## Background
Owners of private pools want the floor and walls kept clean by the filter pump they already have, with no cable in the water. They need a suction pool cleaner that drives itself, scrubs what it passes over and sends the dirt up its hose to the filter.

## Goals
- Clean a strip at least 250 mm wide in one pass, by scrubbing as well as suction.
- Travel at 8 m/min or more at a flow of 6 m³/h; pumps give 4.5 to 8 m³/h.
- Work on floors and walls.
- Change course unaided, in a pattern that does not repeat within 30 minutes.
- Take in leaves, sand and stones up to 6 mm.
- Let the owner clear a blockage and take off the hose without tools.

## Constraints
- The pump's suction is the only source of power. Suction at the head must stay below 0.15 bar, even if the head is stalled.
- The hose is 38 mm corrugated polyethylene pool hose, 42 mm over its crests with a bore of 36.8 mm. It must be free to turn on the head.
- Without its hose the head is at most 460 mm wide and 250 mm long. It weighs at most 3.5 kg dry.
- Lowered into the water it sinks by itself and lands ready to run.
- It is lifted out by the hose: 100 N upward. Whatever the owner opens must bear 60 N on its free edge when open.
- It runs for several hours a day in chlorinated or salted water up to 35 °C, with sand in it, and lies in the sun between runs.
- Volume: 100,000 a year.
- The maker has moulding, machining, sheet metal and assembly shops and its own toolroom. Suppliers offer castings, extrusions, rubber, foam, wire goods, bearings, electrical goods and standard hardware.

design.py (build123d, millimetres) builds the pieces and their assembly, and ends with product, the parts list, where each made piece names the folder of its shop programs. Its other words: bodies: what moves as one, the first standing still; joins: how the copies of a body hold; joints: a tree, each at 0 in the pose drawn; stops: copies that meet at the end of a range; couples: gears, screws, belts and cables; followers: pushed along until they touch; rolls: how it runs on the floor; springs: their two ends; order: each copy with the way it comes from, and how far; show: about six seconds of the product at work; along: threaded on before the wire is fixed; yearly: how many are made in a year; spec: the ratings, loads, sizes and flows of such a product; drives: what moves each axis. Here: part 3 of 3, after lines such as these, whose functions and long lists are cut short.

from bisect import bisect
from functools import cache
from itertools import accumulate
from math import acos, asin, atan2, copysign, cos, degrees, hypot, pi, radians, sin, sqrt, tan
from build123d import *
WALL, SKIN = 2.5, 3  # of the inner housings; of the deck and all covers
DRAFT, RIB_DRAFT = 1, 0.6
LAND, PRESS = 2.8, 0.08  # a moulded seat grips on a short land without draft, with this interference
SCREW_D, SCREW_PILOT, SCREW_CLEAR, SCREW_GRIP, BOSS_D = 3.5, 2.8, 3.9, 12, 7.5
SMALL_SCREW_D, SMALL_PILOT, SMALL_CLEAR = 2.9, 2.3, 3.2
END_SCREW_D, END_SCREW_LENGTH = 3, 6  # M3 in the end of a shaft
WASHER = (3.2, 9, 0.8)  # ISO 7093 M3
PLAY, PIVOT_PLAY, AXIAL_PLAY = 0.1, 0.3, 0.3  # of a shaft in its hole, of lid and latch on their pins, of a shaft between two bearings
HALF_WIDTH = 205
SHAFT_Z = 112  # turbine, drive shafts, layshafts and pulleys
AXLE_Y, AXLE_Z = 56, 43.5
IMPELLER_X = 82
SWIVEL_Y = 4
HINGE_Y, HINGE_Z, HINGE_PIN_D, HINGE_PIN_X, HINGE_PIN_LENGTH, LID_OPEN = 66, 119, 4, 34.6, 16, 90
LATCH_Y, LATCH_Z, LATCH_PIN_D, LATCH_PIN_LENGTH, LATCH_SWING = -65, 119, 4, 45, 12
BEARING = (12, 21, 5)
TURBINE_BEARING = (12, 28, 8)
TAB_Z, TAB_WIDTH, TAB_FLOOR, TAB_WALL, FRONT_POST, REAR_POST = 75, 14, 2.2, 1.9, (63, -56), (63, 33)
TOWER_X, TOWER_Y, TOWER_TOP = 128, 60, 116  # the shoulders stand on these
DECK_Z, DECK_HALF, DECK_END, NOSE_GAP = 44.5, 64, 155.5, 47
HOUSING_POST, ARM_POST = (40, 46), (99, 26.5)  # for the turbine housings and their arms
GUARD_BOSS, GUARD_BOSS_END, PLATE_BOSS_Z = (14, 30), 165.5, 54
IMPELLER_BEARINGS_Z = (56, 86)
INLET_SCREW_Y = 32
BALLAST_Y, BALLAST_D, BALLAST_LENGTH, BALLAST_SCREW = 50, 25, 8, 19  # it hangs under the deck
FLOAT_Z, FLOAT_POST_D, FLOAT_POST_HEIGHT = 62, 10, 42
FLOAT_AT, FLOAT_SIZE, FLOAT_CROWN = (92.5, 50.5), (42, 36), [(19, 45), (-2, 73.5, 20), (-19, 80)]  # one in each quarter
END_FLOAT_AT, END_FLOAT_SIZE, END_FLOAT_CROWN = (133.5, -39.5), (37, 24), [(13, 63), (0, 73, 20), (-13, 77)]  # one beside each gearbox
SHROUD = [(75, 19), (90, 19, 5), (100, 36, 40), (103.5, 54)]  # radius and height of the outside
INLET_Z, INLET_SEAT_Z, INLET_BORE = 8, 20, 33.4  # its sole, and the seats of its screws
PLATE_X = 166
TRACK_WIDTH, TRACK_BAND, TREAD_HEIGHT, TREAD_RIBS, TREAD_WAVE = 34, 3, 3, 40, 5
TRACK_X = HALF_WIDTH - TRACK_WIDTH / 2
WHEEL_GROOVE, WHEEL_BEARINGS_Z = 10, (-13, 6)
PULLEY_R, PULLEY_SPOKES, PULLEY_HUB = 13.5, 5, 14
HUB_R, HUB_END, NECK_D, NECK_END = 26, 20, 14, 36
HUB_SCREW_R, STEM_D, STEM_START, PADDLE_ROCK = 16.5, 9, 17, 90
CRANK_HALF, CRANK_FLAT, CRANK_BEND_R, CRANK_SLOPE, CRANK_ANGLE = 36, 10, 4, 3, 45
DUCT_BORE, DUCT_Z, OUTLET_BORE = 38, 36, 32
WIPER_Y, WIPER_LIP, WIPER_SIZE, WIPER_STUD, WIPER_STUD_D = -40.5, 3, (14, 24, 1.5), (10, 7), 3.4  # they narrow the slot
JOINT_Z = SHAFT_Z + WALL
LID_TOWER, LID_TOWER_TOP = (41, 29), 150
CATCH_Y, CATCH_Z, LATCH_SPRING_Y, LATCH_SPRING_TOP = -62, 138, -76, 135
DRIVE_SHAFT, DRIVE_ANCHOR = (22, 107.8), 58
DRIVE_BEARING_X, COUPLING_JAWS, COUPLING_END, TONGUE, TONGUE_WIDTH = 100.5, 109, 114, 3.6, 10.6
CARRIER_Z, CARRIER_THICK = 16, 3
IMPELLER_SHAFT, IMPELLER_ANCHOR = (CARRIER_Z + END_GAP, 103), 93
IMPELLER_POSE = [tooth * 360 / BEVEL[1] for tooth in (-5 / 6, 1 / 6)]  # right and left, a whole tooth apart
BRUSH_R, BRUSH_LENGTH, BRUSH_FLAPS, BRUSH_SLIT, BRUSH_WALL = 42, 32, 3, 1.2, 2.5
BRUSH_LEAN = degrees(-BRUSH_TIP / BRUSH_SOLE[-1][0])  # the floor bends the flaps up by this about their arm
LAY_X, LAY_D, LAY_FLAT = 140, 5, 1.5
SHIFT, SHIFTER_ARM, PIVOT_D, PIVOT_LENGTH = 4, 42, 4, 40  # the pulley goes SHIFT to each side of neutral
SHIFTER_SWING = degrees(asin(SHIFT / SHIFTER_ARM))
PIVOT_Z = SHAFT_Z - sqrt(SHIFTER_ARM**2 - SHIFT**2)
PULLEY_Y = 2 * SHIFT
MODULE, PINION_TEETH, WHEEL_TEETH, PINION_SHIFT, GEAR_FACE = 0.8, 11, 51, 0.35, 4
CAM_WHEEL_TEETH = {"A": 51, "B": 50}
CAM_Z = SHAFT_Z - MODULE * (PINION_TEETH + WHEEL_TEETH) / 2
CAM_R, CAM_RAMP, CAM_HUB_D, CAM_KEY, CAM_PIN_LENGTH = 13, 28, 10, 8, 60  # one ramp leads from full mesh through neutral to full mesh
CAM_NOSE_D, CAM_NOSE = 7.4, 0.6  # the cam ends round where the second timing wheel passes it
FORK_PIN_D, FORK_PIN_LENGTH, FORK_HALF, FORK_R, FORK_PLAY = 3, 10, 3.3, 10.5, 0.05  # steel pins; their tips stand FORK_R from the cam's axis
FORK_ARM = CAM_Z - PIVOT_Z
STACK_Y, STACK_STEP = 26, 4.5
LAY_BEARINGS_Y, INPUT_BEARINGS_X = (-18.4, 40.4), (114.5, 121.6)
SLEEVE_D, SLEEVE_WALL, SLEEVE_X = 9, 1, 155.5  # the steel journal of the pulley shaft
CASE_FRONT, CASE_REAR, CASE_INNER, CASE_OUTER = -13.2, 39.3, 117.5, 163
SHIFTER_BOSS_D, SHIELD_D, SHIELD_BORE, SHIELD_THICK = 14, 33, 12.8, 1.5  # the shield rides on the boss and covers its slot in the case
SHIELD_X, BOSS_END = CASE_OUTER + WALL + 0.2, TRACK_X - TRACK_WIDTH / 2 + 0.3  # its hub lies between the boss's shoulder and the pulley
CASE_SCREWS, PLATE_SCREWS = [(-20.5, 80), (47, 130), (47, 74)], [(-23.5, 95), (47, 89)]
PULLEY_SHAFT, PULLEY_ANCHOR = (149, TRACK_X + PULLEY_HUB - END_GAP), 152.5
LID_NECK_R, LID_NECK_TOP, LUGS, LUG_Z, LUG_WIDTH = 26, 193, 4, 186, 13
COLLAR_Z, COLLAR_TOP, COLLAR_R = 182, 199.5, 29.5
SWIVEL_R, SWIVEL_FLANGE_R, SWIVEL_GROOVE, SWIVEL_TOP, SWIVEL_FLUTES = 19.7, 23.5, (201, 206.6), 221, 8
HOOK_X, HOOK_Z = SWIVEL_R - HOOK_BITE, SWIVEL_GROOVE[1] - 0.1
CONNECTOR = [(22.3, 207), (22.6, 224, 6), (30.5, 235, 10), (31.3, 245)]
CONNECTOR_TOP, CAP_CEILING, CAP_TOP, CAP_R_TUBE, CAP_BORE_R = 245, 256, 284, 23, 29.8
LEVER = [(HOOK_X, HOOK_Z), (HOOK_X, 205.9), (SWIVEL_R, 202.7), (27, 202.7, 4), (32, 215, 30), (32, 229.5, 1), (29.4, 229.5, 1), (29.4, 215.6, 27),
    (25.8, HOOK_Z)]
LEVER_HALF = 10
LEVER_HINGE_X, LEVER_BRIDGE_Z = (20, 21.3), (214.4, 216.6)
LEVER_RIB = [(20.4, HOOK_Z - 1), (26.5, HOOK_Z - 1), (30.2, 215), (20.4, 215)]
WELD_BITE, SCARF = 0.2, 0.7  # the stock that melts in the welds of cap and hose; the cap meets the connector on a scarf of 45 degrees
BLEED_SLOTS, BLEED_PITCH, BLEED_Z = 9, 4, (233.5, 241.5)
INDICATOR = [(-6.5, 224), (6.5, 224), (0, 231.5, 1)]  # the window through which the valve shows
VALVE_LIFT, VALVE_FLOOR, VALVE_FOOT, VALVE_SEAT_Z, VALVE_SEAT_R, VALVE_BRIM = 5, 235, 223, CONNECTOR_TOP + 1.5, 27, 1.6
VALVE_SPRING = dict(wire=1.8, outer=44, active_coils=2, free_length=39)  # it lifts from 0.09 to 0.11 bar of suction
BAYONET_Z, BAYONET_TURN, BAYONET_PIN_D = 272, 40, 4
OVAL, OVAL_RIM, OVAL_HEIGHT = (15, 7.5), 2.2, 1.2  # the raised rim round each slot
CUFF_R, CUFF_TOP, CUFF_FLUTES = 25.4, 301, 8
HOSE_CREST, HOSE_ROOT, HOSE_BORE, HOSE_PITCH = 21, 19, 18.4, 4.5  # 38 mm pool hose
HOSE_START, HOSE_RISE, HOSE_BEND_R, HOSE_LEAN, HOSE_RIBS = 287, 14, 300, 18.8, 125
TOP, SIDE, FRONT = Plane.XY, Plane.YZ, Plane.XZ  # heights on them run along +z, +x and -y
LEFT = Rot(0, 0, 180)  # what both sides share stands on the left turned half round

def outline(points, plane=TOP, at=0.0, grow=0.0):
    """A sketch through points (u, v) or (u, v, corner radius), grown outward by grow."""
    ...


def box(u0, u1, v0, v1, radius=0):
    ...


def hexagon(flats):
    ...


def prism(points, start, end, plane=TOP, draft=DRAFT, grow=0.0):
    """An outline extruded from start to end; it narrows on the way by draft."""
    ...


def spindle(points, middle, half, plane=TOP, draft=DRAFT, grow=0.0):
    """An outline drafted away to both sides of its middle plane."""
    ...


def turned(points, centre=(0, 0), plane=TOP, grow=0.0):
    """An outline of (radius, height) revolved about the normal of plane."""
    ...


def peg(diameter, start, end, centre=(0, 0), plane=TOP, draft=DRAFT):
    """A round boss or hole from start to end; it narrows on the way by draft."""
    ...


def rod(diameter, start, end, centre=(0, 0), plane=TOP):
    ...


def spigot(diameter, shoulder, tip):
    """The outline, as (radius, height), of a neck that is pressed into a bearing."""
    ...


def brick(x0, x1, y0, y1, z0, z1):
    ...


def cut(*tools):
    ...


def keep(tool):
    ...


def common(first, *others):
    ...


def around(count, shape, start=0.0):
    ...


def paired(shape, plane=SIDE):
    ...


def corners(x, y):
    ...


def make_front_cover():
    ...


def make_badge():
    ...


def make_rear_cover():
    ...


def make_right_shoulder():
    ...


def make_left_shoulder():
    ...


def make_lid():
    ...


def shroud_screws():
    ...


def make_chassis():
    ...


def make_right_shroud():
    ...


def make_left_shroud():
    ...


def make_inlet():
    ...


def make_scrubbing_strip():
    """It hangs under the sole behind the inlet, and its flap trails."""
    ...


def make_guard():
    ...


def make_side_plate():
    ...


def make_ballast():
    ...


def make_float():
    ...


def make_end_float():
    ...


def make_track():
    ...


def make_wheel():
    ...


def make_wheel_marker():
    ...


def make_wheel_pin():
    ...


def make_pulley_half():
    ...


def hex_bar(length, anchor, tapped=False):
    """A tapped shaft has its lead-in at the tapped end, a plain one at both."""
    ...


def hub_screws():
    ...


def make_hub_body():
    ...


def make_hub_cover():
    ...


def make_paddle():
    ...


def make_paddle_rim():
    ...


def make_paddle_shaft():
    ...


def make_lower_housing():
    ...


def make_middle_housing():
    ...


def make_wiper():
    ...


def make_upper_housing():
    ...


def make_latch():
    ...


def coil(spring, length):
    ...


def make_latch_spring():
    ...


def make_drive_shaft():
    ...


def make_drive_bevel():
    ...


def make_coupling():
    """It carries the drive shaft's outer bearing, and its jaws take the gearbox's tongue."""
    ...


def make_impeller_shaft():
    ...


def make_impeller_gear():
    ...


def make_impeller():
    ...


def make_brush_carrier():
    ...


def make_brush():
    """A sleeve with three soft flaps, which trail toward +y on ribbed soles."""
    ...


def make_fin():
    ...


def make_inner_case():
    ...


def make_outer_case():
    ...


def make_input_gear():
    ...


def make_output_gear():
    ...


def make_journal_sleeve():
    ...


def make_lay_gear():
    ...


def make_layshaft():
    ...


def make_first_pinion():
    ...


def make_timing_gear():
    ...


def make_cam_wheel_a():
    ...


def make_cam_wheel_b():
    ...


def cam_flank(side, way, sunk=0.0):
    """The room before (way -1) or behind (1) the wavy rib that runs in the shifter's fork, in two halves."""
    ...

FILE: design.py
def cam(side):
    hub, start, end = CAM_HUB_D / 2, CASE_FRONT - 0.05, STACK_Y + GEAR_FACE + 0.25
    with BuildPart() as cam:
        add(turned([(hub - 0.5, SHIFT - 5), (CAM_R - 0.1, SHIFT - 5), (CAM_R, SHIFT + 5), (hub - 0.5, SHIFT + 5)]))
        for room in cam_flank(side, -1) + cam_flank(side, 1):
            cut(room)
        add(turned([(0, start), (hub - 0.3, start), (hub, SHIFT), (hub - 0.25, STACK_Y), (0, STACK_Y)]))
        add([prism(hexagon(CAM_KEY), STACK_Y, STACK_Y + LAND, draft=0), prism(hexagon(CAM_KEY), STACK_Y + LAND, end - CAM_NOSE, draft=5)])
        add(peg(CAM_NOSE_D, end - CAM_NOSE, end))
        cut(rod(LAY_D + PLAY, CASE_FRONT - 1, CASE_REAR))
    return cam.part


def make_cam_a():
    return cam("A")


def make_cam_b():
    return cam("B")


def make_shifter():
    """About its pivot, upright as in neutral: the pulley shaft's boss above, the holes of the fork's pins between, on a ribbed arm."""
    plate, end, top, block = CASE_OUTER - 3.1, CASE_OUTER - 0.1, (0, SHIFTER_ARM), LAY_X + CAM_R + 0.8
    with BuildPart() as shifter:
        add(prism([(-3, -4.5, 3), (3, -4.5, 3), (8, FORK_ARM, 20), (8, SHIFTER_ARM + 8, 7.5), (-8, SHIFTER_ARM + 8, 7.5), (-8, FORK_ARM, 20)], plate,
            end, SIDE))
        add(peg(PIVOT_D + 3.4, plate, LAY_X - 5.9, plane=SIDE, draft=RIB_DRAFT))
        add([peg(SHIFTER_BOSS_D + 0.6, plate, SLEEVE_X + 0.1, top, SIDE),
            turned([(0, end), (SHIFTER_BOSS_D / 2, end), (SHIFTER_BOSS_D / 2, SHIELD_X), *spigot(SHIELD_BORE, SHIELD_X, BOSS_END),
                (0, BOSS_END)], top, SIDE)])
        add([prism(box(-1.5, 1.5, 2.5, SHIFTER_ARM - 6.6), plate, block, SIDE),
            prism(box(-6.6, 6.6, FORK_ARM - 3.3, FORK_ARM + 3.3, 3), plate, block, SIDE)])
        cut(*[rod(FORK_PIN_D - PRESS, block - 1, LAY_X + FORK_R + FORK_PIN_LENGTH, (way * FORK_HALF, FORK_ARM), SIDE) for way in (1, -1)])
        cut(rod(PIVOT_D + PLAY, 120, 180, plane=SIDE), rod(SLEEVE_D + PLAY, SLEEVE_X, TRACK_X, top, SIDE))
    return shifter.part


def make_grit_shield():
    with BuildPart() as shield:
        with BuildSketch():
            Circle(SHIELD_D / 2)
        extrude(amount=SHIELD_THICK)
        add(peg(SHIELD_BORE + 2 * SHIELD_THICK, 0, BOSS_END - SHIELD_X))
        cut(rod(SHIELD_BORE, -1, BOSS_END - SHIELD_X + 1))
    return shield.part


def make_pulley_shaft():
    return hex_bar(PULLEY_SHAFT[1] - PULLEY_SHAFT[0], PULLEY_SHAFT[1] - PULLEY_ANCHOR, tapped=True)


# ======== Swivel, connector and hose, each about z


def make_thrust_washer():
    with BuildPart() as washer:
        with BuildSketch(TOP.offset(LID_NECK_TOP)):
            Circle(LID_NECK_R)
            Circle(OUTLET_BORE / 2 + 0.5, mode=Mode.SUBTRACT)
        extrude(amount=1)
    return washer.part


def collar_windows(grow=0.0):
    return around(LUGS, prism(box(-LUG_WIDTH / 2 - 1, LUG_WIDTH / 2 + 1, LUG_Z - 0.1, LID_NECK_TOP + 2, 0.8), 22, 45, FRONT, -DRAFT, grow))


def make_swivel_collar():
    bore = LID_NECK_R + 0.5
    with BuildPart() as collar:
        add(turned([(0, COLLAR_Z), (COLLAR_R + 0.3, COLLAR_Z), (COLLAR_R - 0.5, COLLAR_TOP - 1, 3), (SWIVEL_R + 2, COLLAR_TOP), (0, COLLAR_TOP)]))
        frame = prism(box(-LUG_WIDTH / 2 - 4, LUG_WIDTH / 2 + 4, -40, -20), COLLAR_Z, COLLAR_TOP - 1.5, draft=3)
        add(around(LUGS, common(frame, peg(2 * COLLAR_R + 3.6, COLLAR_Z, COLLAR_TOP, draft=4))))
        cut(turned([(0, COLLAR_Z - 1), (bore + 1.4, COLLAR_Z - 1), (bore, COLLAR_Z + 1.5), (bore - 0.2, COLLAR_TOP - 2.7), (0, COLLAR_TOP - 2.7)]))
        cut(rod(2 * SWIVEL_R + 0.4, COLLAR_Z, COLLAR_TOP + 1), *collar_windows())
    return collar.part


def flute(play=0.0):
    """One of the grooves in the swivel's head, and the key of the connector that lies in it."""
    return prism([(-3.2, SWIVEL_R + 1), (-1.2, SWIVEL_R - 1.1), (1.2, SWIVEL_R - 1.1), (3.2, SWIVEL_R + 1)], SWIVEL_TOP + 1,
        SWIVEL_GROOVE[1] + 5 - 10 * play, grow=play)

def make_swivel():
    (low, high), bore, foot = SWIVEL_GROOVE, OUTLET_BORE / 2, LID_NECK_TOP + 1
    with BuildPart() as swivel:
        add(turned([(bore + 0.2, foot), (SWIVEL_FLANGE_R, foot), (SWIVEL_FLANGE_R, foot + WALL), (SWIVEL_R, foot + WALL + 0.05),
            (SWIVEL_R, low - 0.5), (HOOK_X - 0.2, low), (HOOK_X - 0.2, high), (SWIVEL_R, high), (SWIVEL_R, high + 2),
            (SWIVEL_R - 0.12, SWIVEL_TOP - 3), (SWIVEL_R - 1.2, SWIVEL_TOP), (bore - 0.1, SWIVEL_TOP)]))
        cut(*around(SWIVEL_FLUTES, flute(0.1)))
    return swivel.part


def connector_room(grow=0.0):
    """The ring-shaped room of the relief valve."""
    tube, top = OUTLET_BORE / 2 + 2, VALVE_SEAT_Z + 0.5
    return turned([(tube + 0.15, VALVE_FOOT), (20.2, VALVE_FOOT), (20.6, VALVE_FOOT + 2.5), (VALVE_SEAT_R - 0.2, BLEED_Z[0] - 0.5),
        (VALVE_SEAT_R, top), (tube - 0.15, top)], grow=grow)


def connector_windows(grow=0.0):
    """The slots that bleed water in when the valve lifts, and the indicator."""
    spots = [BLEED_PITCH * (k - (BLEED_SLOTS - 1) / 2) for k in range(BLEED_SLOTS)]
    return [prism(box(x - 1, x + 1, *BLEED_Z, 0.7), way * 35, way * 19, FRONT, grow=grow) for x in spots
        for way in (1, -1)] + [prism(INDICATOR, 35, 18.6, FRONT, grow=grow)]


def make_connector():
    foot, ledge, (low, high), (inside, outside) = CONNECTOR[0][1], SWIVEL_TOP + 0.1, LEVER_BRIDGE_Z, LEVER_HINGE_X
    pilot_r, scarf = CAP_BORE_R - 0.1, SCARF + 0.1 + WELD_BITE * sqrt(2)
    joint = [(pilot_r + scarf, CONNECTOR_TOP), (pilot_r, CONNECTOR_TOP + scarf), (pilot_r - 0.1, VALVE_SEAT_Z)]
    hinge = [(inside, low), (30.5, low), (30.5, high), (outside, high, 0.6), (outside, ledge, 0.6), (23.2, ledge), (23.2, ledge + 1.6),
        (inside, ledge + 1.6)]
    with BuildPart() as connector:
        add(turned([(0, foot), *CONNECTOR, *joint, (0, VALVE_SEAT_Z)]))
        cut(*paired(spindle(box(HOOK_X - 0.1, 30, foot - 1, ledge), 0, 16, FRONT, -RIB_DRAFT)))
        cut(prism(box(-HOOK_X - 1, HOOK_X + 1, -LEVER_HALF - 1.7, LEVER_HALF + 1.7), foot - 1, ledge))
        cut(peg(2 * SWIVEL_R + 0.6, foot - 0.2, ledge, draft=RIB_DRAFT))
        for side, half in ((LEVER, LEVER_HALF), (LEVER_RIB, 1.3), (hinge, LEVER_HALF - 1)):
            add(paired(spindle(side, 0, half, FRONT, RIB_DRAFT)))
        cut(peg(OUTLET_BORE, CONNECTOR_TOP + 2, foot, draft=RIB_DRAFT), connector_room())
        add(around(2, flute()))
        cut(*connector_windows())
    return connector.part


def make_relief_valve():  # its brim shuts on the connector's rim
    tube, brim, top = OUTLET_BORE / 2 + 2.35, VALVE_SEAT_R + 1, VALVE_SEAT_Z + VALVE_BRIM
    with BuildPart() as valve:
        add(turned([(tube, VALVE_FOOT + 0.3), (tube + 1.4, VALVE_FOOT + 0.3), (tube + 1.6, VALVE_FLOOR - 1.6), (24.5, VALVE_FLOOR - 1.6),
            (24.8, VALVE_SEAT_Z), (brim, VALVE_SEAT_Z), (brim, top), (23.2, top), (22.9, VALVE_FLOOR), (tube - 0.2, VALVE_FLOOR)]))
    return valve.part


def make_valve_spring():
    return coil(VALVE_SPRING, CAP_CEILING - VALVE_FLOOR)


def bayonet_grooves():
    """The ways down which the cuff's pins enter."""
    return around(2, prism(box(-2.4, 2.4, -CAP_R_TUBE + 1.6, -15), CAP_TOP + 1, BAYONET_Z - 2.2, draft=RIB_DRAFT), BAYONET_TURN / 2)


def bayonet_slots(grow=0.0):
    """Each pin turns along one, and clicks in behind a detent."""
    rest, low, high = (CAP_R_TUBE - 2) * sin(radians(BAYONET_TURN / 2)), BAYONET_Z - BAYONET_PIN_D / 2, BAYONET_Z + BAYONET_PIN_D / 2
    reach, detent = rest + 2.2, [(4.4 - rest, high), (2.1 - rest, high - 0.6), (0.9 - rest, high)]
    slot = [(-reach, low, 1.8), (reach, low, 1.8), (reach, high, 1.8), *detent, (-reach, high, 1.8)]
    return around(2, prism(slot, 12, 30, FRONT, -RIB_DRAFT, grow))


def cap_socket():
    bore = CAP_R_TUBE - 3
    return turned([(0, CAP_CEILING + 2), (bore - 0.15, CAP_CEILING + 2), (bore + 0.15, CAP_TOP + 1), (0, CAP_TOP + 1)])


def oval_rim():
    with BuildPart() as rim:
        with BuildSketch(FRONT.offset(CAP_R_TUBE - 8)):
            with Locations((0, BAYONET_Z)):
                Ellipse(*OVAL)
                Ellipse(*(size - OVAL_RIM for size in OVAL), mode=Mode.SUBTRACT)
        extrude(amount=10)
        keep(rod(2 * (CAP_R_TUBE + OVAL_HEIGHT), CAP_CEILING, CAP_TOP))
    return rim.part


def make_connector_cap():
    band = CONNECTOR[-1][0]
    with BuildPart() as cap:
        add(turned([(0, CONNECTOR_TOP), (band, CONNECTOR_TOP), (band - 0.3, CAP_CEILING + 1.5, 4), (CAP_R_TUBE, CAP_CEILING + 3),
            (CAP_R_TUBE, CAP_TOP), (0, CAP_TOP)]))
        add(around(2, oval_rim()))
        cut(turned([(0, CONNECTOR_TOP), (CAP_BORE_R + SCARF, CONNECTOR_TOP), (CAP_BORE_R, CONNECTOR_TOP + SCARF), (CAP_BORE_R - 0.1, CAP_CEILING - 3),
            (band - 4, CAP_CEILING), (OUTLET_BORE / 2 + 1.5, CAP_CEILING), (OUTLET_BORE / 2 + 1.4, CAP_CEILING + 3), (0, CAP_CEILING + 3)]))
        cut(cap_socket())
        add(around(4, peg(3, CAP_CEILING + 1, VALVE_SEAT_Z + VALVE_BRIM + VALVE_LIFT, (25.5, 0)), 45))
        cut(*bayonet_grooves(), *bayonet_slots())
    return cap.part


def make_hose_cuff():
    """The hose's end is spun into a groove, whose inner wall backs it."""
    nose, foot, grip = CAP_R_TUBE - 3.3, CAP_CEILING + 3, HOSE_CREST - WELD_BITE - 0.1
    with BuildPart() as cuff:
        add(turned([(OUTLET_BORE / 2 + 1.2, foot), (nose - 0.6, foot), (nose, foot + 1), (nose, CAP_TOP + 0.1), (CAP_R_TUBE + 0.3, CAP_TOP + 0.5),
            (CUFF_R + 0.6, CAP_TOP + 5, 8), (CUFF_R - 1, CUFF_TOP, 1), (HOSE_CREST + 0.4, CUFF_TOP), (grip + 0.14, CUFF_TOP - 1),
            (grip, HOSE_START), (HOSE_BORE, HOSE_START), (HOSE_BORE - 0.1, CUFF_TOP - 4), (HOSE_BORE - 0.7, CUFF_TOP - 3),
            (OUTLET_BORE / 2 + 0.8, CUFF_TOP - 3)]))
        cut(*around(CUFF_FLUTES, turned([(0, CAP_TOP + 6), (4, CAP_TOP + 9, 4), (5, CUFF_TOP + 1), (0, CUFF_TOP + 1)], (CUFF_R + 2.2, 0)),
            180 / CUFF_FLUTES))
        add(around(2, rod(BAYONET_PIN_D - 0.2, nose - 1, nose + 1.4, (0, BAYONET_Z), FRONT)))
    return cuff.part


def hose_station(way):
    """The plane across the hose, so far along it."""
    turn = min(max(way - HOSE_RISE, 0) / HOSE_BEND_R, radians(HOSE_LEAN))
    heading = Vector(sin(turn), 0, cos(turn))
    spot = Vector(HOSE_BEND_R * (1 - cos(turn)), 0, HOSE_START + HOSE_BEND_R * sin(turn) + min(way, HOSE_RISE))
    return Plane(spot + heading * max(way - HOSE_RISE - HOSE_BEND_R * turn, 0), x_dir=(0, 1, 0), z_dir=heading)


def make_hose():
    rib = ((0, HOSE_CREST), (0.45, HOSE_CREST), (0.72, HOSE_ROOT))
    rings = [((k + share) * HOSE_PITCH, radius) for k in range(HOSE_RIBS) for share, radius in rib][:-1]
    length, bend = rings[-1][0], HOSE_BEND_R * radians(HOSE_LEAN)
    with BuildPart() as hose:
        add(Solid.make_loft([Wire.make_circle(radius, hose_station(way)) for way, radius in rings], ruled=True))
        cut(Solid.make_loft([Wire.make_circle(HOSE_BORE, hose_station(way))
            for way in [-1, *(HOSE_RISE + bend * k / 8 for k in range(9)), length + 1]], ruled=True))
    return hose.part


# ======== Bought parts


def ring(inner, outer, width):
    with BuildPart() as race:
        with BuildSketch():
            Circle(outer / 2)
            Circle(inner / 2, mode=Mode.SUBTRACT)
        extrude(amount=width)
    return race.part


def bearing_rings(bore, outside, width):
    parting = bore + (outside - bore) / 3
    return ring(bore, parting, width), ring(parting + 0.2, outside, width)


def pan_screw(diameter, length, pointed=True):
    head, high = 1.89 * diameter, 0.8 * diameter
    tip = [(0.1 * diameter, -length), (diameter / 2, 0.8 * diameter - length)] if pointed else [(diameter / 2, -length)]
    with BuildPart() as screw:
        revolve(outline([(0, -length), *tip, (diameter / 2, 0), (head / 2, 0), (head / 2, high, high * 0.55), (0, high)], FRONT), Axis.Z)
        cut(*[prism([(-head / 3.4, high + 0.1), (head / 3.4, high + 0.1), (0, high / 4)], -diameter / 9, diameter / 9, plane, 0)
            for plane in (FRONT, SIDE)])
    return screw.part


def spring_pin(diameter, length, wall=0.5):
    """ISO 13337, light duty, as it sits in its hole."""
    with BuildPart() as pin:
        Cylinder(diameter / 2, length, align=(Align.CENTER, Align.CENTER, Align.MIN))
        chamfer(pin.edges().filter_by(GeomType.CIRCLE), wall / 2)
        cut(rod(diameter - 2 * wall, -1, length + 1), brick(0, diameter, -wall / 2, wall / 2, -1, length + 1))
    return pin.part


def dowel(diameter, length):
    with BuildPart() as pin:
        Cylinder(diameter / 2, length, align=(Align.CENTER, Align.CENTER, Align.MIN))
        chamfer(pin.edges().filter_by(GeomType.CIRCLE), diameter / 10)
    return pin.part


# ======== Places

X, Y, Z = Vector(1, 0, 0), Vector(0, 1, 0), Vector(0, 0, 1)
SIDES, FLIP = (Pos(), LEFT), Rot(180, 0, 0)


def aim(origin, z_dir, x_dir=None):
    return Plane(origin, x_dir=x_dir or (X if abs(z_dir.X) < 0.5 else Z), z_dir=z_dir).location


TURBINE = Vector(0, 0, SHAFT_Z)
PAIRS = [aim(TURBINE, Z, X), aim(TURBINE, -Y, -X)]
PADDLES = [pair * turn for pair in PAIRS for turn in (Rot(0, 0, 90), FLIP)]  # edge-on, and facing the flow
HUB = [aim(TURBINE, X * way, Z) for way in (1, -1)]
DRIVES = [side * aim(TURBINE, X, -Z) for side in SIDES]
IMPELLERS = [side * Pos(IMPELLER_X, 0) * Rot(0, 0, angle) for side, angle in zip(SIDES, IMPELLER_POSE)]
SPINDLES = [place * Rot(0, 0, 120) for place in IMPELLERS]  # two flats on, where the teeth mesh
ON_FLOOR = Pos(0, 0, CARRIER_Z + CARRIER_THICK / 2) * Rot(BRUSH_LEAN, 0, 0) * Pos(0, 0, -CARRIER_Z - CARRIER_THICK / 2)
TRAILING = [ON_FLOOR, Pos(2 * BRUSH_R, 0) * LEFT * ON_FLOOR]  # the left impeller turns the other way
BRUSHES = [place * side * turn for place, turn in zip(IMPELLERS, TRAILING) for side in SIDES]
FLOATS = [side * Pos(way * FLOAT_AT[0], FLOAT_AT[1], FLOAT_Z) for side in SIDES for way in (1, -1)]
BALLASTS = [Pos(0, way * BALLAST_Y, DECK_Z - SKIN) * FLIP for way in (1, -1)]
IMPELLER_SEATS = [place * Pos(0, 0, z) for place in IMPELLERS for z in IMPELLER_BEARINGS_Z]
LAYS = [side * aim((LAY_X, 0, SHAFT_Z), Y) for side in SIDES]
CAMS = [side * aim((LAY_X, 0, CAM_Z), Y) for side in SIDES]
CAM_B = CAMS[1] * Rot(0, 0, 180 / CAM_WHEEL_TEETH["B"])
TIMING_GEARS = [place for cam_axis, lay in zip(CAMS, LAYS) for place in (cam_axis * Pos(0, 0, STACK_Y + STACK_STEP), lay * Pos(0, 0, STACK_Y))]
GEARBOX_SEATS = [place for side, lay in zip(SIDES, LAYS)
    for place in (*[lay * Pos(0, 0, y) for y in LAY_BEARINGS_Y], *[side * aim((x, 0, SHAFT_Z), X) for x in INPUT_BEARINGS_X])]
SHIFTERS = [side * Pos(0, SHIFT, PIVOT_Z) * Rot(-SHIFTER_SWING, 0, 0) for side in SIDES]
FORK_PINS = [place * aim((LAY_X + FORK_R, way * FORK_HALF, FORK_ARM), X) for place in SHIFTERS for way in (-1, 1)]
HINGE_PINS = [aim((way * HINGE_PIN_X, HINGE_Y, HINGE_Z), X * way) for way in (1, -1)]
PULLEYS = [side * aim((0, PULLEY_Y, SHAFT_Z), X) for side in SIDES]
WHEELS = [side * aim((TRACK_X, way * AXLE_Y, AXLE_Z), X) for side in SIDES for way in (-1, 1)]
WHEEL_SEATS = [place * Pos(0, 0, z) for place in WHEELS for z in WHEEL_BEARINGS_Z]
SWIVEL = Pos(0, SWIVEL_Y)
SHAFT_ENDS = [place * Pos(0, 0, CARRIER_Z) * FLIP for place in IMPELLERS] + [place * Pos(0, 0, TRACK_X + PULLEY_HUB) for place in PULLEYS]

SCREWS = {  # what each group of 3.5 x 13 screws holds
    "guards": [side * aim((GUARD_BOSS_END + WALL, way * GUARD_BOSS[0], GUARD_BOSS[1]), X) for side in SIDES for way in (1, -1)],
    "cases": [side * aim((LAY_X + 3, *spot), X) for side in SIDES for spot in CASE_SCREWS],
    "gearboxes": [side * aim((PLATE_X + SKIN, *spot), X) for side in SIDES for spot in PLATE_SCREWS],
    "plates": [side * aim((PLATE_X + SKIN, 0, PLATE_BOSS_Z), X) for side in SIDES],
    "arms": [Pos(*spot, JOINT_Z) for spot in corners(*ARM_POST)],
    "shoulders": [Pos(*spot, TOWER_TOP - 3) * FLIP for spot in corners(TOWER_X, TOWER_Y)],
    "covers": [Pos(way * x, y, TAB_Z + TAB_FLOOR + 0.04) for x, y in (FRONT_POST, REAR_POST) for way in (1, -1)],
    "shrouds": [Pos(*spot, SHROUD[0][1]) * FLIP for x, y in shroud_screws() for spot in corners(x, y)],
    "inlet": [Pos(0, way * INLET_SCREW_Y, INLET_SEAT_Z) * FLIP for way in (1, -1)],
    "lid": [Pos(*spot, LID_TOWER_TOP - 3) * FLIP for spot in corners(*LID_TOWER)],
}


def copies(places, piece):
    return [place * piece for place in places]


if __name__ == "__main__":
    inner_ring, outer_ring = bearing_rings(*BEARING)
    turbine_inner, turbine_outer = bearing_rings(*TURBINE_BEARING)
    seats = [place * Pos(0, 0, DRIVE_BEARING_X) for place in DRIVES] + IMPELLER_SEATS + WHEEL_SEATS + GEARBOX_SEATS
    assembly = Compound(children=[
        Pos() * make_chassis(),  # Chassis-1
        Pos() * make_front_cover(),  # Front cover-1
        Pos() * make_badge(),  # Badge-1
        Pos() * make_rear_cover(),  # Rear cover-1
        Pos() * make_right_shoulder(),  # Right shoulder-1
        Pos() * make_left_shoulder(),  # Left shoulder-1
        *copies(SIDES, make_right_shroud()),  # Right shroud
        *copies(SIDES, make_left_shroud()),  # Left shroud
        Pos() * make_inlet(),  # Inlet-1
        Pos() * make_scrubbing_strip(),  # Scrubbing strip-1
        *copies(SIDES, make_guard()),  # Track guard
        *copies(SIDES, make_side_plate()),  # Side plate
        *copies(BALLASTS, make_ballast()),  # Ballast
        *copies(FLOATS, make_float()),  # Float
        *copies([side * Pos(*END_FLOAT_AT, FLOAT_Z) * LEFT for side in SIDES], make_end_float()),  # End float
        *copies([side * Pos(TRACK_X, 0) for side in SIDES], make_track()),  # Track
        *copies(WHEELS, make_wheel()),  # Wheel
        *copies(WHEELS, make_wheel_pin()),  # Wheel pin
        WHEELS[1] * make_wheel_marker(),  # Wheel marker-1
        *copies([place * Pos(0, 0, TRACK_X) * turn for place in PULLEYS for turn in (FLIP, Pos())], make_pulley_half()),  # Pulley half
        Pos() * make_lower_housing(),  # Lower housing-1
        Pos() * make_middle_housing(),  # Middle housing-1
        *copies([Pos(0, WIPER_Y, SHAFT_Z) * side for side in SIDES], make_wiper()),  # Wiper
        Pos() * make_upper_housing(),  # Upper housing-1
        Pos() * make_lid(),  # Lid-1
        *copies(HINGE_PINS, spring_pin(HINGE_PIN_D, HINGE_PIN_LENGTH)),  # Hinge pin
        Pos() * make_latch(),  # Latch-1
        aim((-LATCH_PIN_LENGTH / 2, LATCH_Y, LATCH_Z), X) * spring_pin(LATCH_PIN_D, LATCH_PIN_LENGTH),  # Latch pin-1
        Pos(0, LATCH_SPRING_Y, JOINT_Z) * make_latch_spring(),  # Latch spring-1
        HUB[0] * make_hub_body(),  # Hub body-1
        HUB[1] * make_hub_cover(),  # Hub cover-1
        *copies(PADDLES, make_paddle()),  # Paddle
        *copies(PADDLES, make_paddle_rim()),  # Paddle rim
        *copies([pair * Rot(0, 0, CRANK_ANGLE) for pair in PAIRS], make_paddle_shaft()),  # Paddle shaft
        *copies([place * Pos(0, 0, NECK_END) for place in DRIVES], turbine_inner),  # Turbine bearing inner
        *copies([place * Pos(0, 0, NECK_END) for place in DRIVES], turbine_outer),  # Turbine bearing outer
        *copies(seats, inner_ring),  # Bearing inner
        *copies(seats, outer_ring),  # Bearing outer
        *copies([place * Pos(0, 0, DRIVE_SHAFT[0]) for place in DRIVES], make_drive_shaft()),  # Drive shaft
        *copies([place * Pos(0, 0, IMPELLER_X) * FLIP for place in DRIVES], make_drive_bevel()),  # Drive bevel
        *copies([place * Pos(0, 0, DRIVE_BEARING_X) for place in DRIVES], make_coupling()),  # Coupling
        *copies([place * Pos(0, 0, SHAFT_Z) * FLIP for place in SPINDLES], make_impeller_gear()),  # Impeller gear
        *copies([place * Pos(0, 0, IMPELLER_SHAFT[0]) for place in SPINDLES], make_impeller_shaft()),  # Impeller shaft
        *copies(IMPELLERS, make_impeller()),  # Impeller
        *copies(IMPELLERS, make_brush_carrier()),  # Brush carrier
        *copies(BRUSHES, make_brush()),  # Brush
        *copies([place * side for place in IMPELLERS for side in SIDES], make_fin()),  # Fin
        *copies(SIDES, make_inner_case()),  # Inner case
        *copies(SIDES, make_outer_case()),  # Outer case
        *copies([side * aim((LAY_X, 0, SHAFT_Z), -X) for side in SIDES], make_input_gear()),  # Input gear
        *copies(LAYS, make_layshaft()),  # Layshaft
        *copies([place * turn for place in LAYS for turn in (FLIP, Pos(0, 0, PULLEY_Y))], make_lay_gear()),  # Lay gear
        *copies(LAYS, make_first_pinion()),  # First pinion
        *copies(TIMING_GEARS, make_timing_gear()),  # Timing gear
        CAMS[0] * make_cam_a(),  # Cam A-1
        CAM_B * make_cam_b(),  # Cam B-1
        CAMS[0] * Pos(0, 0, STACK_Y) * make_cam_wheel_a(),  # Cam wheel A-1
        CAM_B * Pos(0, 0, STACK_Y) * make_cam_wheel_b(),  # Cam wheel B-1
        *copies([place * Pos(0, 0, (CASE_FRONT + CASE_REAR - CAM_PIN_LENGTH) / 2) for place in CAMS], dowel(LAY_D, CAM_PIN_LENGTH)),  # Cam pin
        *copies(SHIFTERS, make_shifter()),  # Shifter
        *copies(FORK_PINS, dowel(FORK_PIN_D, FORK_PIN_LENGTH)),  # Fork pin
        *copies([place * Pos(0, 0, SHIELD_X) for place in PULLEYS], make_grit_shield()),  # Grit shield
        *copies([side * aim((CASE_OUTER + WALL - PIVOT_LENGTH, SHIFT, PIVOT_Z), X) for side in SIDES], dowel(PIVOT_D, PIVOT_LENGTH)),  # Pivot pin
        *copies([place * Pos(0, 0, LAY_X) for place in PULLEYS], make_output_gear()),  # Output gear
        *copies([place * Pos(0, 0, PULLEY_SHAFT[1]) * FLIP for place in PULLEYS], make_pulley_shaft()),  # Pulley shaft
        *copies([place * Pos(0, 0, SLEEVE_X) for place in PULLEYS], make_journal_sleeve()),  # Journal sleeve
        SWIVEL * make_thrust_washer(),  # Thrust washer-1
        SWIVEL * make_swivel(),  # Swivel-1
        SWIVEL * make_swivel_collar(),  # Swivel collar-1
        SWIVEL * make_connector(),  # Connector-1
        SWIVEL * make_relief_valve(),  # Relief valve-1
        SWIVEL * Pos(0, 0, VALVE_FLOOR) * make_valve_spring(),  # Valve spring-1
        SWIVEL * make_connector_cap(),  # Connector cap-1
        SWIVEL * Rot(0, 0, -BAYONET_TURN / 2) * make_hose_cuff(),  # Hose cuff-1
        SWIVEL * make_hose(),  # Hose-1
        *copies([place for group in SCREWS.values() for place in group], pan_screw(SCREW_D, 13)),  # Screw
        *copies([Pos(*spot, JOINT_Z) for spot in corners(*HOUSING_POST)], pan_screw(SCREW_D, 16)),  # Housing screw
        *copies([place * Pos(0, 0, BALLAST_LENGTH) for place in BALLASTS], pan_screw(SCREW_D, BALLAST_SCREW)),  # Ballast screw
        *copies([HUB[1] * Pos(*spot, 3) for spot in hub_screws()], pan_screw(SMALL_SCREW_D, 13)),  # Hub screw
        *copies(SHAFT_ENDS, ring(*WASHER)),  # Washer
        *copies([place * Pos(0, 0, WASHER[2]) for place in SHAFT_ENDS], pan_screw(END_SCREW_D, END_SCREW_LENGTH, pointed=False)),  # End screw
    ])


# ======== The product

BLUE, BRIGHT_BLUE, GREY, SLATE = "#1c3f86 plastic", "#1466b8 plastic", "#a3a5a8 plastic", "#56626a plastic"
WHITE, BLACK, YELLOW, PALE = "#f0efe8 plastic", "#141416 plastic", "#e9bd2c plastic", "#cfd0d0 plastic"
ACETAL, STEEL = "acetal (POM)", "stainless steel 316"
MADE = {  # what the sun reaches is of a UV-stabilised grade
    ("ABS", BLUE): ["Chassis"],
    ("ASA", BLUE): ["Front cover", "Rear cover", "Lid", "Track guard", "Impeller", "Brush carrier"],
    ("ASA", WHITE): ["Badge"],
    ("ASA", GREY): ["Right shoulder", "Left shoulder"],
    (ACETAL, BRIGHT_BLUE): ["Connector", "Connector cap"],
    ("PC", "clear"): ["Right shroud", "Left shroud"],
    ("PP", YELLOW): ["Inlet"],
    ("HDPE", BRIGHT_BLUE): ["Hose cuff"],
    ("ABS", SLATE): ["Side plate", "Lower housing", "Middle housing", "Upper housing", "Inner case", "Outer case"],
    (ACETAL, "#2c4a5c plastic"): ["Hub body", "Hub cover", "Paddle"],
    (ACETAL, "#3c74b8 plastic"): ["Wheel pin"],
    (ACETAL, YELLOW): ["Latch", "Relief valve"],
    (ACETAL, PALE): ["Wheel", "Swivel", "Swivel collar"],
    (ACETAL, BLACK): ["Pulley half", "Input gear", "Shifter", "Grit shield"],
    (ACETAL, WHITE): ["Drive bevel", "Coupling", "Impeller gear", "Lay gear", "Output gear", "First pinion", "Timing gear", "Cam A", "Cam B",
        "Cam wheel A", "Cam wheel B"],
    ("HDPE", WHITE): ["Thrust washer"],
    ("TPU", "#aab8c6 plastic"): ["Paddle rim"],
    ("TPU", "#24282e plastic"): ["Fin", "Wiper"],
    ("TPU", YELLOW): ["Wheel marker"],
    ("TPE", "#e4e4e6 plastic"): ["Brush", "Scrubbing strip"],
    ("rubber EPDM", "black rubber"): ["Track"],
    ("foam", "black foam"): ["Float", "End float"],  # closed-cell polyethylene
    (STEEL, "stainless steel"): ["Ballast", "Drive shaft", "Impeller shaft", "Pulley shaft", "Layshaft", "Paddle shaft", "Journal sleeve"],
    ("stainless steel 304", "stainless steel"): ["Latch spring", "Valve spring"],
}
BOUGHT = {
    "Screw": "TAPPING 3.5x13", "Housing screw": "TAPPING 3.5x16", "Ballast screw": "TAPPING 3.5x19", "Hub screw": "TAPPING 2.9x13",
    "End screw": "pan head screw ISO 7045 M3 x 6 with nylon locking patch", "Washer": "large washer ISO 7093 M3",
    "Hinge pin": "slotted spring pin ISO 13337 4 x 16, light duty", "Latch pin": "slotted spring pin ISO 13337 4 x 45, light duty",
    "Cam pin": "ISO2338 5x60", "Pivot pin": "ISO2338 4x40", "Fork pin": "ISO2338 3x10",
}
pieces = {name: {"folder": name.lower().replace(" ", "_"), "material": material, "finish": finish} for (material, finish), names in MADE.items()
    for name in names}
pieces |= {name: {"bought": size, "material": STEEL, "finish": "stainless steel"} for name, size in BOUGHT.items()}
for name, size, grams in (("Bearing", "6801, 12 x 21 x 5", 1.2), ("Turbine bearing", "6001, 12 x 28 x 8", 3)):
    pieces |= {f"{name} {part}": {"bought": f"acetal ball bearing {size}, glass balls", "material": ACETAL, "finish": WHITE, "grams": grams}
        for part in ("inner", "outer")}
pieces["Hose"] = {"bought": "corrugated pool hose 38 mm", "material": "LDPE", "finish": "#8dbbe0 plastic", "grams": 110, "flexible": True}
pieces["End screw"]["threads"] = [{"male": True, "d": END_SCREW_D, "pitch": 0.5, "from": [0, 0, 0], "to": [0, 0, -END_SCREW_LENGTH]}]
for name in ("Impeller shaft", "Pulley shaft"):
    pieces[name]["threads"] = [{"male": False, "d": END_SCREW_D, "pitch": 0.5, "from": [0, 0, 0], "to": [0, 0, END_SCREW_LENGTH + 1]}]


def named(piece, *numbers):
    return [f"{piece}-{n}" for n in numbers]


def bearing(*numbers):
    return named("Bearing inner", *numbers) + named("Bearing outer", *numbers)


def screws(group, side=None):
    """The screws of a group, or those on the right (0) or left (1)."""
    order = list(SCREWS)
    first, count = sum(len(SCREWS[g]) for g in order[: order.index(group)]) + 1, len(SCREWS[group])
    return named("Screw", *(range(first, first + count) if side is None else range(first + side * count // 2, first + (side + 1) * count // 2)))


def put(names, way=None, travel=60, **more):
    return {"put": [names] if isinstance(names, str) else names, **({"from": list(way), "travel": travel} if way else {}), **more}


def hinge(name, on, place, **more):
    """A body of that name on a hinge about the z axis of place."""
    return {"name": name, "type": "hinge", "on": on, "moves": name, "at": list(place.position), "axis": list(Plane(place).z_dir), **more}


def mesh(follows, drive, ratio, *between):
    return {"follows": follows, "drive": drive, "ratio": ratio, "between": list(between)}


bodies = {
    "frame": ["Chassis-1"],
    "turbine": ["Hub body-1", "Hub cover-1", *named("Hub screw", 1, 2, 3, 4),
        *[copy for piece in ("Turbine bearing inner", "Bearing inner", "Drive shaft", "Drive bevel", "Coupling", "Input gear")
        for copy in named(piece, 1, 2)]],
    "lid": ["Upper housing-1", "Lid-1", "Thrust washer-1", "Swivel collar-1", *screws("lid")],
    "latch": ["Latch-1"],
    "swivel": ["Swivel-1", "Connector-1", "Connector cap-1", "Valve spring-1", "Hose cuff-1", "Hose-1"],
    "relief valve": ["Relief valve-1"],
}
joints = [
    hinge("turbine", "frame", aim(TURBINE, X)),
    hinge("latch", "frame", aim((0, LATCH_Y, LATCH_Z), X), range=[0, LATCH_SWING]),
    hinge("lid", "frame", aim((0, HINGE_Y, HINGE_Z), -X), range=[0, LID_OPEN], after={"latch": LATCH_SWING}),
    hinge("swivel", "lid", SWIVEL * Pos(0, 0, COLLAR_TOP), holds_by="load"),
    {"name": "relief valve", "type": "slide", "on": "swivel", "moves": "relief valve", "at": [0, SWIVEL_Y, VALVE_FLOOR], "axis": [0, 0, 1],
        "range": [0, VALVE_LIFT]},
]
joins = [
    ["Badge-1", "Front cover-1", "glue"], ["Latch pin-1", "Middle housing-1", "press"], ["Swivel collar-1", "Lid-1", "snap"],
    ["Connector cap-1", "Connector-1", "weld"], ["Hose-1", "Hose cuff-1", "weld"],  # by ultrasound, and by spinning
    ["Connector-1", "Swivel-1", "snap"],  # it comes off when its two levers are pinched
    ["Hose cuff-1", "Connector cap-1", "snap"],  # a twist lock with a detent, which is undone by hand
    ["Scrubbing strip-1", "Inlet-1", "snap"],
    ["Wheel marker-1", "Wheel-2", "snap"], ["Wiper-1", "Middle housing-1", "snap"], ["Wiper-2", "Middle housing-1", "snap"],
    *[[copy, "Chassis-1", "press"] for copy in named("Float", 1, 2, 3, 4) + named("End float", 1, 2)],
]
couples, followers, groups = [], [], []

for k, pair in enumerate(("paddle pair A", "paddle pair B")):
    own = (2 * k + 1, 2 * k + 2)
    bodies[pair] = [f"Paddle shaft-{k + 1}", *named("Paddle", *own), *named("Paddle rim", *own)]
    joints.append(hinge(pair, "turbine", PAIRS[k], range=[-PADDLE_ROCK, 0]))
    followers.append({"joint": pair, "between": [f"Paddle rim-{own[1]}", "Upper housing-1"], "pushed": True})
    joins += [join for n in own for join in ([f"Paddle rim-{n}", f"Paddle-{n}", "overmould"], [f"Paddle-{n}", f"Paddle shaft-{k + 1}", "press"])]
    groups += [{"group": f"paddle {n}", "steps": [put(f"Paddle-{n}"), put(f"Paddle rim-{n}", in_place="poured")]} for n in own]
    groups.append({"group": pair, "steps": [put(f"Paddle shaft-{k + 1}"), *[put(f"@paddle {n}", Plane(PADDLES[n - 1]).z_dir, 25) for n in own]]})

for k, (side, unit, sign) in enumerate((("right", "A", 1), ("left", "B", -1))):
    n, two, out, rear = k + 1, (2 * k + 1, 2 * k + 2), X * sign, Y * sign
    low, high = 2 * k + 3, 2 * k + 4  # the impeller's bearings
    lay_front, lay_rear, input_outer, input_inner = range(4 * k + 15, 4 * k + 19)  # those of the gearbox
    impeller, lay, first, second, cam_body, shifter, pulley = (f"{side} {part}"
        for part in ("impeller", "layshaft", "first timing gear", "second timing gear", "cam", "shifter", "pulley"))
    bodies |= {
        impeller: [*[f"{piece}-{n}" for piece in ("Impeller gear", "Impeller shaft", "Impeller", "Brush carrier", "Washer", "End screw")],
            *named("Brush", *two), *named("Fin", *two), *named("Bearing inner", low, high)],
        lay: [f"Layshaft-{n}", f"First pinion-{n}", *named("Lay gear", *two), *named("Bearing inner", lay_front, lay_rear)],
        first: [f"Timing gear-{two[0]}"],
        second: [f"Timing gear-{two[1]}"],
        cam_body: [f"Cam {unit}-1", f"Cam wheel {unit}-1"],
        shifter: [f"Shifter-{n}", f"Grit shield-{n}", *named("Fork pin", *two)],
        pulley: [f"Output gear-{n}", f"Pulley shaft-{n}", f"Journal sleeve-{n}", *named("Pulley half", *two), f"Washer-{n + 2}",
            f"End screw-{n + 2}"],
    }
    bodies["turbine"] += named("Bearing inner", input_outer, input_inner)
    joints += [
        hinge(impeller, "frame", IMPELLERS[k] * Pos(0, 0, IMPELLER_BEARINGS_Z[0])), hinge(lay, "frame", LAYS[k]),
        hinge(first, "frame", CAMS[k] * Pos(0, 0, STACK_Y + STACK_STEP)),
        hinge(second, "frame", LAYS[k] * Pos(0, 0, STACK_Y)), hinge(cam_body, "frame", CAMS[k]),
        hinge(shifter, "frame", SIDES[k] * aim((CASE_OUTER - 10, SHIFT, PIVOT_Z), X), range=[0, 2 * SHIFTER_SWING]),
        hinge(pulley, shifter, PULLEYS[k] * Pos(0, 0, CASE_OUTER)),
    ]
    couples += [
        mesh(impeller, "turbine", -sign, f"Impeller gear-{n}", f"Drive bevel-{n}"),  # each sweeps inward along the front
        mesh(lay, "turbine", -sign, f"Lay gear-{two[0]}", f"Input gear-{n}"),
        mesh(pulley, lay, -1, f"Output gear-{n}", f"Lay gear-{two[1]}"),
        mesh(first, lay, -PINION_TEETH / WHEEL_TEETH, f"Timing gear-{two[0]}", f"First pinion-{n}"),
        mesh(second, first, -PINION_TEETH / WHEEL_TEETH, f"Timing gear-{two[1]}", f"Timing gear-{two[0]}"),
        mesh(cam_body, second, -PINION_TEETH / CAM_WHEEL_TEETH[unit], f"Cam wheel {unit}-1", f"Timing gear-{two[1]}"),
    ]
    followers.append({"joint": shifter, "between": [f"Fork pin-{two[0]}", f"Cam {unit}-1"], "pushed": True})
    for w in two:
        wheel, inside, outside = f"wheel {w}", 2 * w + 5, 2 * w + 6
        marker = ["Wheel marker-1"] if w == 2 else []
        bodies[wheel] = [f"Wheel-{w}", *named("Bearing outer", inside, outside), *marker]
        joints.append(hinge(wheel, "frame", WHEELS[w - 1]))
        # the track's teeth run in the pulley; the wheels only roll in it
        couples.append({"follows": wheel, "drive": pulley, "between": [f"Wheel-{w}", f"Pulley half-{two[1]}"], "belt": f"Track-{n}"})
        joins += [[f"Wheel pin-{w}", f"Track guard-{n}", "snap"],
            *[[copy, f"Wheel-{w}", "press"] for copy in named("Bearing outer", inside, outside)]]
        joins += [[f"Brush-{w}", f"Brush carrier-{n}", "snap"], [f"Fin-{w}", f"Brush carrier-{n}", "snap"],
            [f"Fork pin-{w}", f"Shifter-{n}", "press"]]
        groups.append({"group": wheel, "steps": [put(f"Wheel-{w}"), put(bearing(inside), -out, 15), put(bearing(outside), out, 15),
            *[put(copy, out, 10) for copy in marker]]})
    joins += [[a, b, "press"] for a, b in (
        (f"Hinge pin-{n}", "Middle housing-1"), (f"Coupling-{n}", f"Drive shaft-{n}"),
        (f"Bearing inner-{n}", f"Coupling-{n}"), (f"Turbine bearing inner-{n}", ("Hub body-1", "Hub cover-1")[k]),
        (f"Bearing outer-{low}", "Chassis-1"), (f"Bearing outer-{high}", "Chassis-1"), (f"Bearing inner-{low}", f"Impeller-{n}"),
        (f"Bearing inner-{high}", f"Impeller gear-{n}"),
        (f"Cam wheel {unit}-1", f"Cam {unit}-1"), (f"Pivot pin-{n}", f"Inner case-{n}"), (f"Grit shield-{n}", f"Shifter-{n}"),
        (f"Bearing inner-{lay_front}", f"Lay gear-{two[0]}"), (f"Bearing inner-{lay_rear}", f"First pinion-{n}"),
        (f"Bearing outer-{input_outer}", f"Inner case-{n}"), (f"Bearing outer-{input_inner}", f"Inner case-{n}"),
        (f"Bearing inner-{input_inner}", f"Input gear-{n}"),
    )]
    joins += [[f"{gear}-{n}", f"{shaft}-{n}", "overmould"]
        for gear, shaft in (("Drive bevel", "Drive shaft"), ("Impeller gear", "Impeller shaft"), ("Output gear", "Pulley shaft"))]
    groups += [
        {"group": f"{side} train", "steps": [put(f"Layshaft-{n}"), put(f"Lay gear-{two[1]}", -rear), put(f"Lay gear-{two[0]}", -rear),
            put(f"Timing gear-{two[1]}", rear), put(f"First pinion-{n}", rear), put(bearing(lay_front), -rear, 15),
            put(bearing(lay_rear), rear, 15)]},
        {"group": f"{side} timer", "steps": [put(f"Cam pin-{n}"), put(f"Cam {unit}-1", -rear), put(f"Cam wheel {unit}-1", rear),
            put(f"Timing gear-{two[0]}", rear)]},
        {"group": f"{side} fork", "steps": [put(f"Shifter-{n}"), put(named("Fork pin", *two), -out, 15)]},
        {"group": f"{side} output", "steps": [put(f"Pulley shaft-{n}"), put(f"Output gear-{n}", -out, 30), put(f"Journal sleeve-{n}", out),
            put(f"@{side} fork", out)]},
        {"group": f"{side} gears", "steps": [put(f"@{side} train"), put(f"@{side} timer", -Z, 30)]},
        {"group": f"{side} gearbox", "steps": [
            put(f"Inner case-{n}"), put(bearing(input_outer), -out, 20), put(bearing(input_inner), out, 30), put(f"Input gear-{n}", out),
            put(f"Pivot pin-{n}", out), put(f"@{side} gears", out), put(f"@{side} output", out),
            put(f"Outer case-{n}", out, 80), put(screws("cases", k), out, 40), put(f"Grit shield-{n}", out, 45),
            put(f"Side plate-{n}", out), put(screws("gearboxes", k), out, 20),
            *[put(copy, out, 40) for copy in (*named("Pulley half", *two), f"Washer-{n + 2}", f"End screw-{n + 2}")]]},
        {"group": f"{side} coupling", "steps": [put(f"Coupling-{n}"), put(bearing(n), -out, 15)]},
        {"group": f"{side} drive shaft", "steps": [put(f"Drive shaft-{n}"), put(f"Drive bevel-{n}", out), put(f"@{side} coupling", out, 20)]},
        {"group": f"{side} spindle", "steps": [put(f"Impeller shaft-{n}"), put(f"Impeller gear-{n}", Z, 30)]},
        {"group": f"{side} brushes", "steps": [put(f"Brush carrier-{n}"), put(named("Fin", *two), -Z, 15),
            *[put(f"Brush-{w}", Plane(IMPELLERS[k] * turn).x_dir, 35) for w, turn in zip(two, SIDES)]]},
    ]

OUT = (("right", 0, X), ("left", 1, -X))
order = [
    *groups,
    {"group": "turbine", "steps": [
        put("Hub body-1"), put("@paddle pair A", -X), put("@paddle pair B", -X), put("Hub cover-1", -X), put(named("Hub screw", 1, 2, 3, 4), -X, 45),
        *[step for side, k, out in OUT for step in (put([f"Turbine bearing inner-{k + 1}", f"Turbine bearing outer-{k + 1}"], out, 15),
            put(f"@{side} drive shaft", out, 30))]]},
    {"group": "middle", "steps": [put("Middle housing-1"), put(named("Wiper", 1, 2), -Z, 15), put("Latch spring-1", Z, 20), put("Latch-1", Z, 30),
        put("Latch pin-1", X, 80)]},
    {"group": "face", "steps": [put("Front cover-1"), put("Badge-1", -Y, 15)]},
    {"group": "lid", "steps": [put("Upper housing-1"), put("Lid-1", Z), put(screws("lid"), -Z), put("Thrust washer-1", Z, 10), put("Swivel-1", Z, 10),
        put("Swivel collar-1", Z, 45)]},
    {"group": "connector", "steps": [put("Connector-1"), put("Relief valve-1", Z, 35), put("Valve spring-1", Z, 25), put("Connector cap-1", Z, 20)]},
    {"group": "hose", "steps": [put("Hose cuff-1"), put("Hose-1", Z, 20)]},
    put("Chassis-1"), put(named("Ballast", 1, 2), -Z, 30), put(named("Ballast screw", 1, 2), -Z, 30),
    put(named("Float", 1, 2, 3, 4) + named("End float", 1, 2), Z),
    put(bearing(4, 6), Z, 40), put(bearing(3, 5), -Z, 50),
    *[put(f"@{side} spindle", Z, 110) for side, _, _ in OUT],  # an anvil backs each one while its impeller goes on
    *[put(names, -Z, 70) for names in (named("Impeller", 1, 2), "@right brushes", "@left brushes", named("Washer", 1, 2), named("End screw", 1, 2))],
    put("Lower housing-1", Z, 110), put("@turbine", Z, 100),
    # Each gearbox slides in along its shaft, and is turned by its pulley until the tongue finds the jaws
    *[step for side, k, out in OUT for step in (
        put(f"Track guard-{k + 1}", out, 30), put(screws("guards", k), out, 20), put(f"@{side} gearbox", out, 80), put(screws("plates", k), out, 50),
        *[put(f"@wheel {w}", out, 40) for w in (2 * k + 1, 2 * k + 2)], put(named("Wheel pin", 2 * k + 1, 2 * k + 2), out),
        put(f"Track-{k + 1}", in_place="wound"))],
    put("@middle", Z, 100), put(named("Housing screw", 1, 2, 3, 4) + screws("arms"), Z, 30),  # an edge-on paddle passes between the cheeks
    put("@face", -Y, 110), put("Rear cover-1", Y, 90), put(screws("covers"), Z, 90),
    put("@lid", Z, 70, aside={"Latch-1": [0, -4, 0]}), *[put(f"Hinge pin-{k + 1}", out, 180) for _, k, out in OUT],
    *[put(f"{side.title()} shoulder-1", path=[list((out + Z - Y / 2) * 5), list(Z * 140)]) for side, _, out in OUT],
    put(screws("shoulders"), -Z, 110),
    put(named("Right shroud", 1, 2) + named("Left shroud", 1, 2), -Z, 40), put(screws("shrouds"), -Z, 30),
    put("Inlet-1", -Z, 50), put(screws("inlet"), -Z, 40), put("Scrubbing strip-1", -Z, 20),
    put("@connector", Z, 30), put("@hose", Z, 35, turn={"at": [0, SWIVEL_Y, BAYONET_Z], "axis": [0, 0, 1], "angle": BAYONET_TURN}),
]

product = {
    "name": "Tracked suction pool cleaner",
    "yearly": 100000,
    "pieces": pieces,
    "bodies": bodies,
    "joins": joins,
    "joints": joints,
    "couples": couples,
    "followers": followers,
    "stops": [
        {"joint": "lid", "at": 0, "between": ["Upper housing-1", "Middle housing-1"]},
        {"joint": "lid", "at": LID_OPEN, "between": ["Upper housing-1", "Middle housing-1"]},
        {"joint": "latch", "at": 0, "between": ["Latch-1", "Middle housing-1"]},
        {"joint": "latch", "at": LATCH_SWING, "between": ["Latch-1", "Middle housing-1"]},
        {"joint": "relief valve", "at": 0, "between": ["Relief valve-1", "Connector-1"]},
        {"joint": "relief valve", "at": VALVE_LIFT, "between": ["Relief valve-1", "Connector cap-1"]},
        {"joint": "paddle pair A", "at": -PADDLE_ROCK, "between": ["Paddle-1", "Hub body-1"]},
        {"joint": "paddle pair A", "at": 0, "between": ["Paddle-2", "Hub body-1"]},
        {"joint": "paddle pair B", "at": -PADDLE_ROCK, "between": ["Paddle-3", "Hub body-1"]},
        {"joint": "paddle pair B", "at": 0, "between": ["Paddle-4", "Hub body-1"]},
    ],
    "springs": [
        {"copy": "Latch spring-1", "from": ["frame", [0, LATCH_SPRING_Y, JOINT_Z]], "to": ["latch", [0, LATCH_SPRING_Y, LATCH_SPRING_TOP]]},
        {"copy": "Valve spring-1", "from": ["swivel", [0, SWIVEL_Y, CAP_CEILING]], "to": ["relief valve", [0, SWIVEL_Y, VALVE_FLOOR]]},
    ],
    "drives": [{"joint": "turbine", "by": ["Lower housing-1", "Hub body-1"], "rated": 0.15, "peak": 0.55, "speed": 600}],
    "order": order,
    "rolls": {"along": [0, -1, 0], "wheels": []},
    "show": [
        {"move": {"turbine": 1440, "roll": radians(1440) * (PULLEY_R + TRACK_BAND / 2), "swivel": 180}, "seconds": 4, "steady": True},
        {"move": {"latch": LATCH_SWING}, "seconds": 0.4}, {"move": {"lid": LID_OPEN}, "seconds": 1}, {"move": {"lid": 0}, "seconds": 0.8},
        {"move": {"latch": 0}, "seconds": 0.3},
    ],
    "spec": {
        "size": [2 * HALF_WIDTH, None, None],
        "grams": 3100,  # an estimate: a head of about 3 kg, and the hose
        # lifted out of the pool by its hose, with three times its weight; 60 N on the open lid's edge; the stalled turbine
        "loads": [
            {"on": "Hose cuff-1", "newtons": 100, "way": [0, 0, 1], "at": [0, SWIVEL_Y, HOSE_START]},
            {"joint": "lid", "newton_metres": 8},
            {"joint": "turbine", "newton_metres": 0.55},
        ],
        "flows": [{"of": "water", "bar": 0.1, "in": [0, 0, INLET_Z + 8],
            "out": list((SWIVEL * hose_station(HOSE_RIBS * HOSE_PITCH - 8).location).position), "bore": 20}],
    },
}
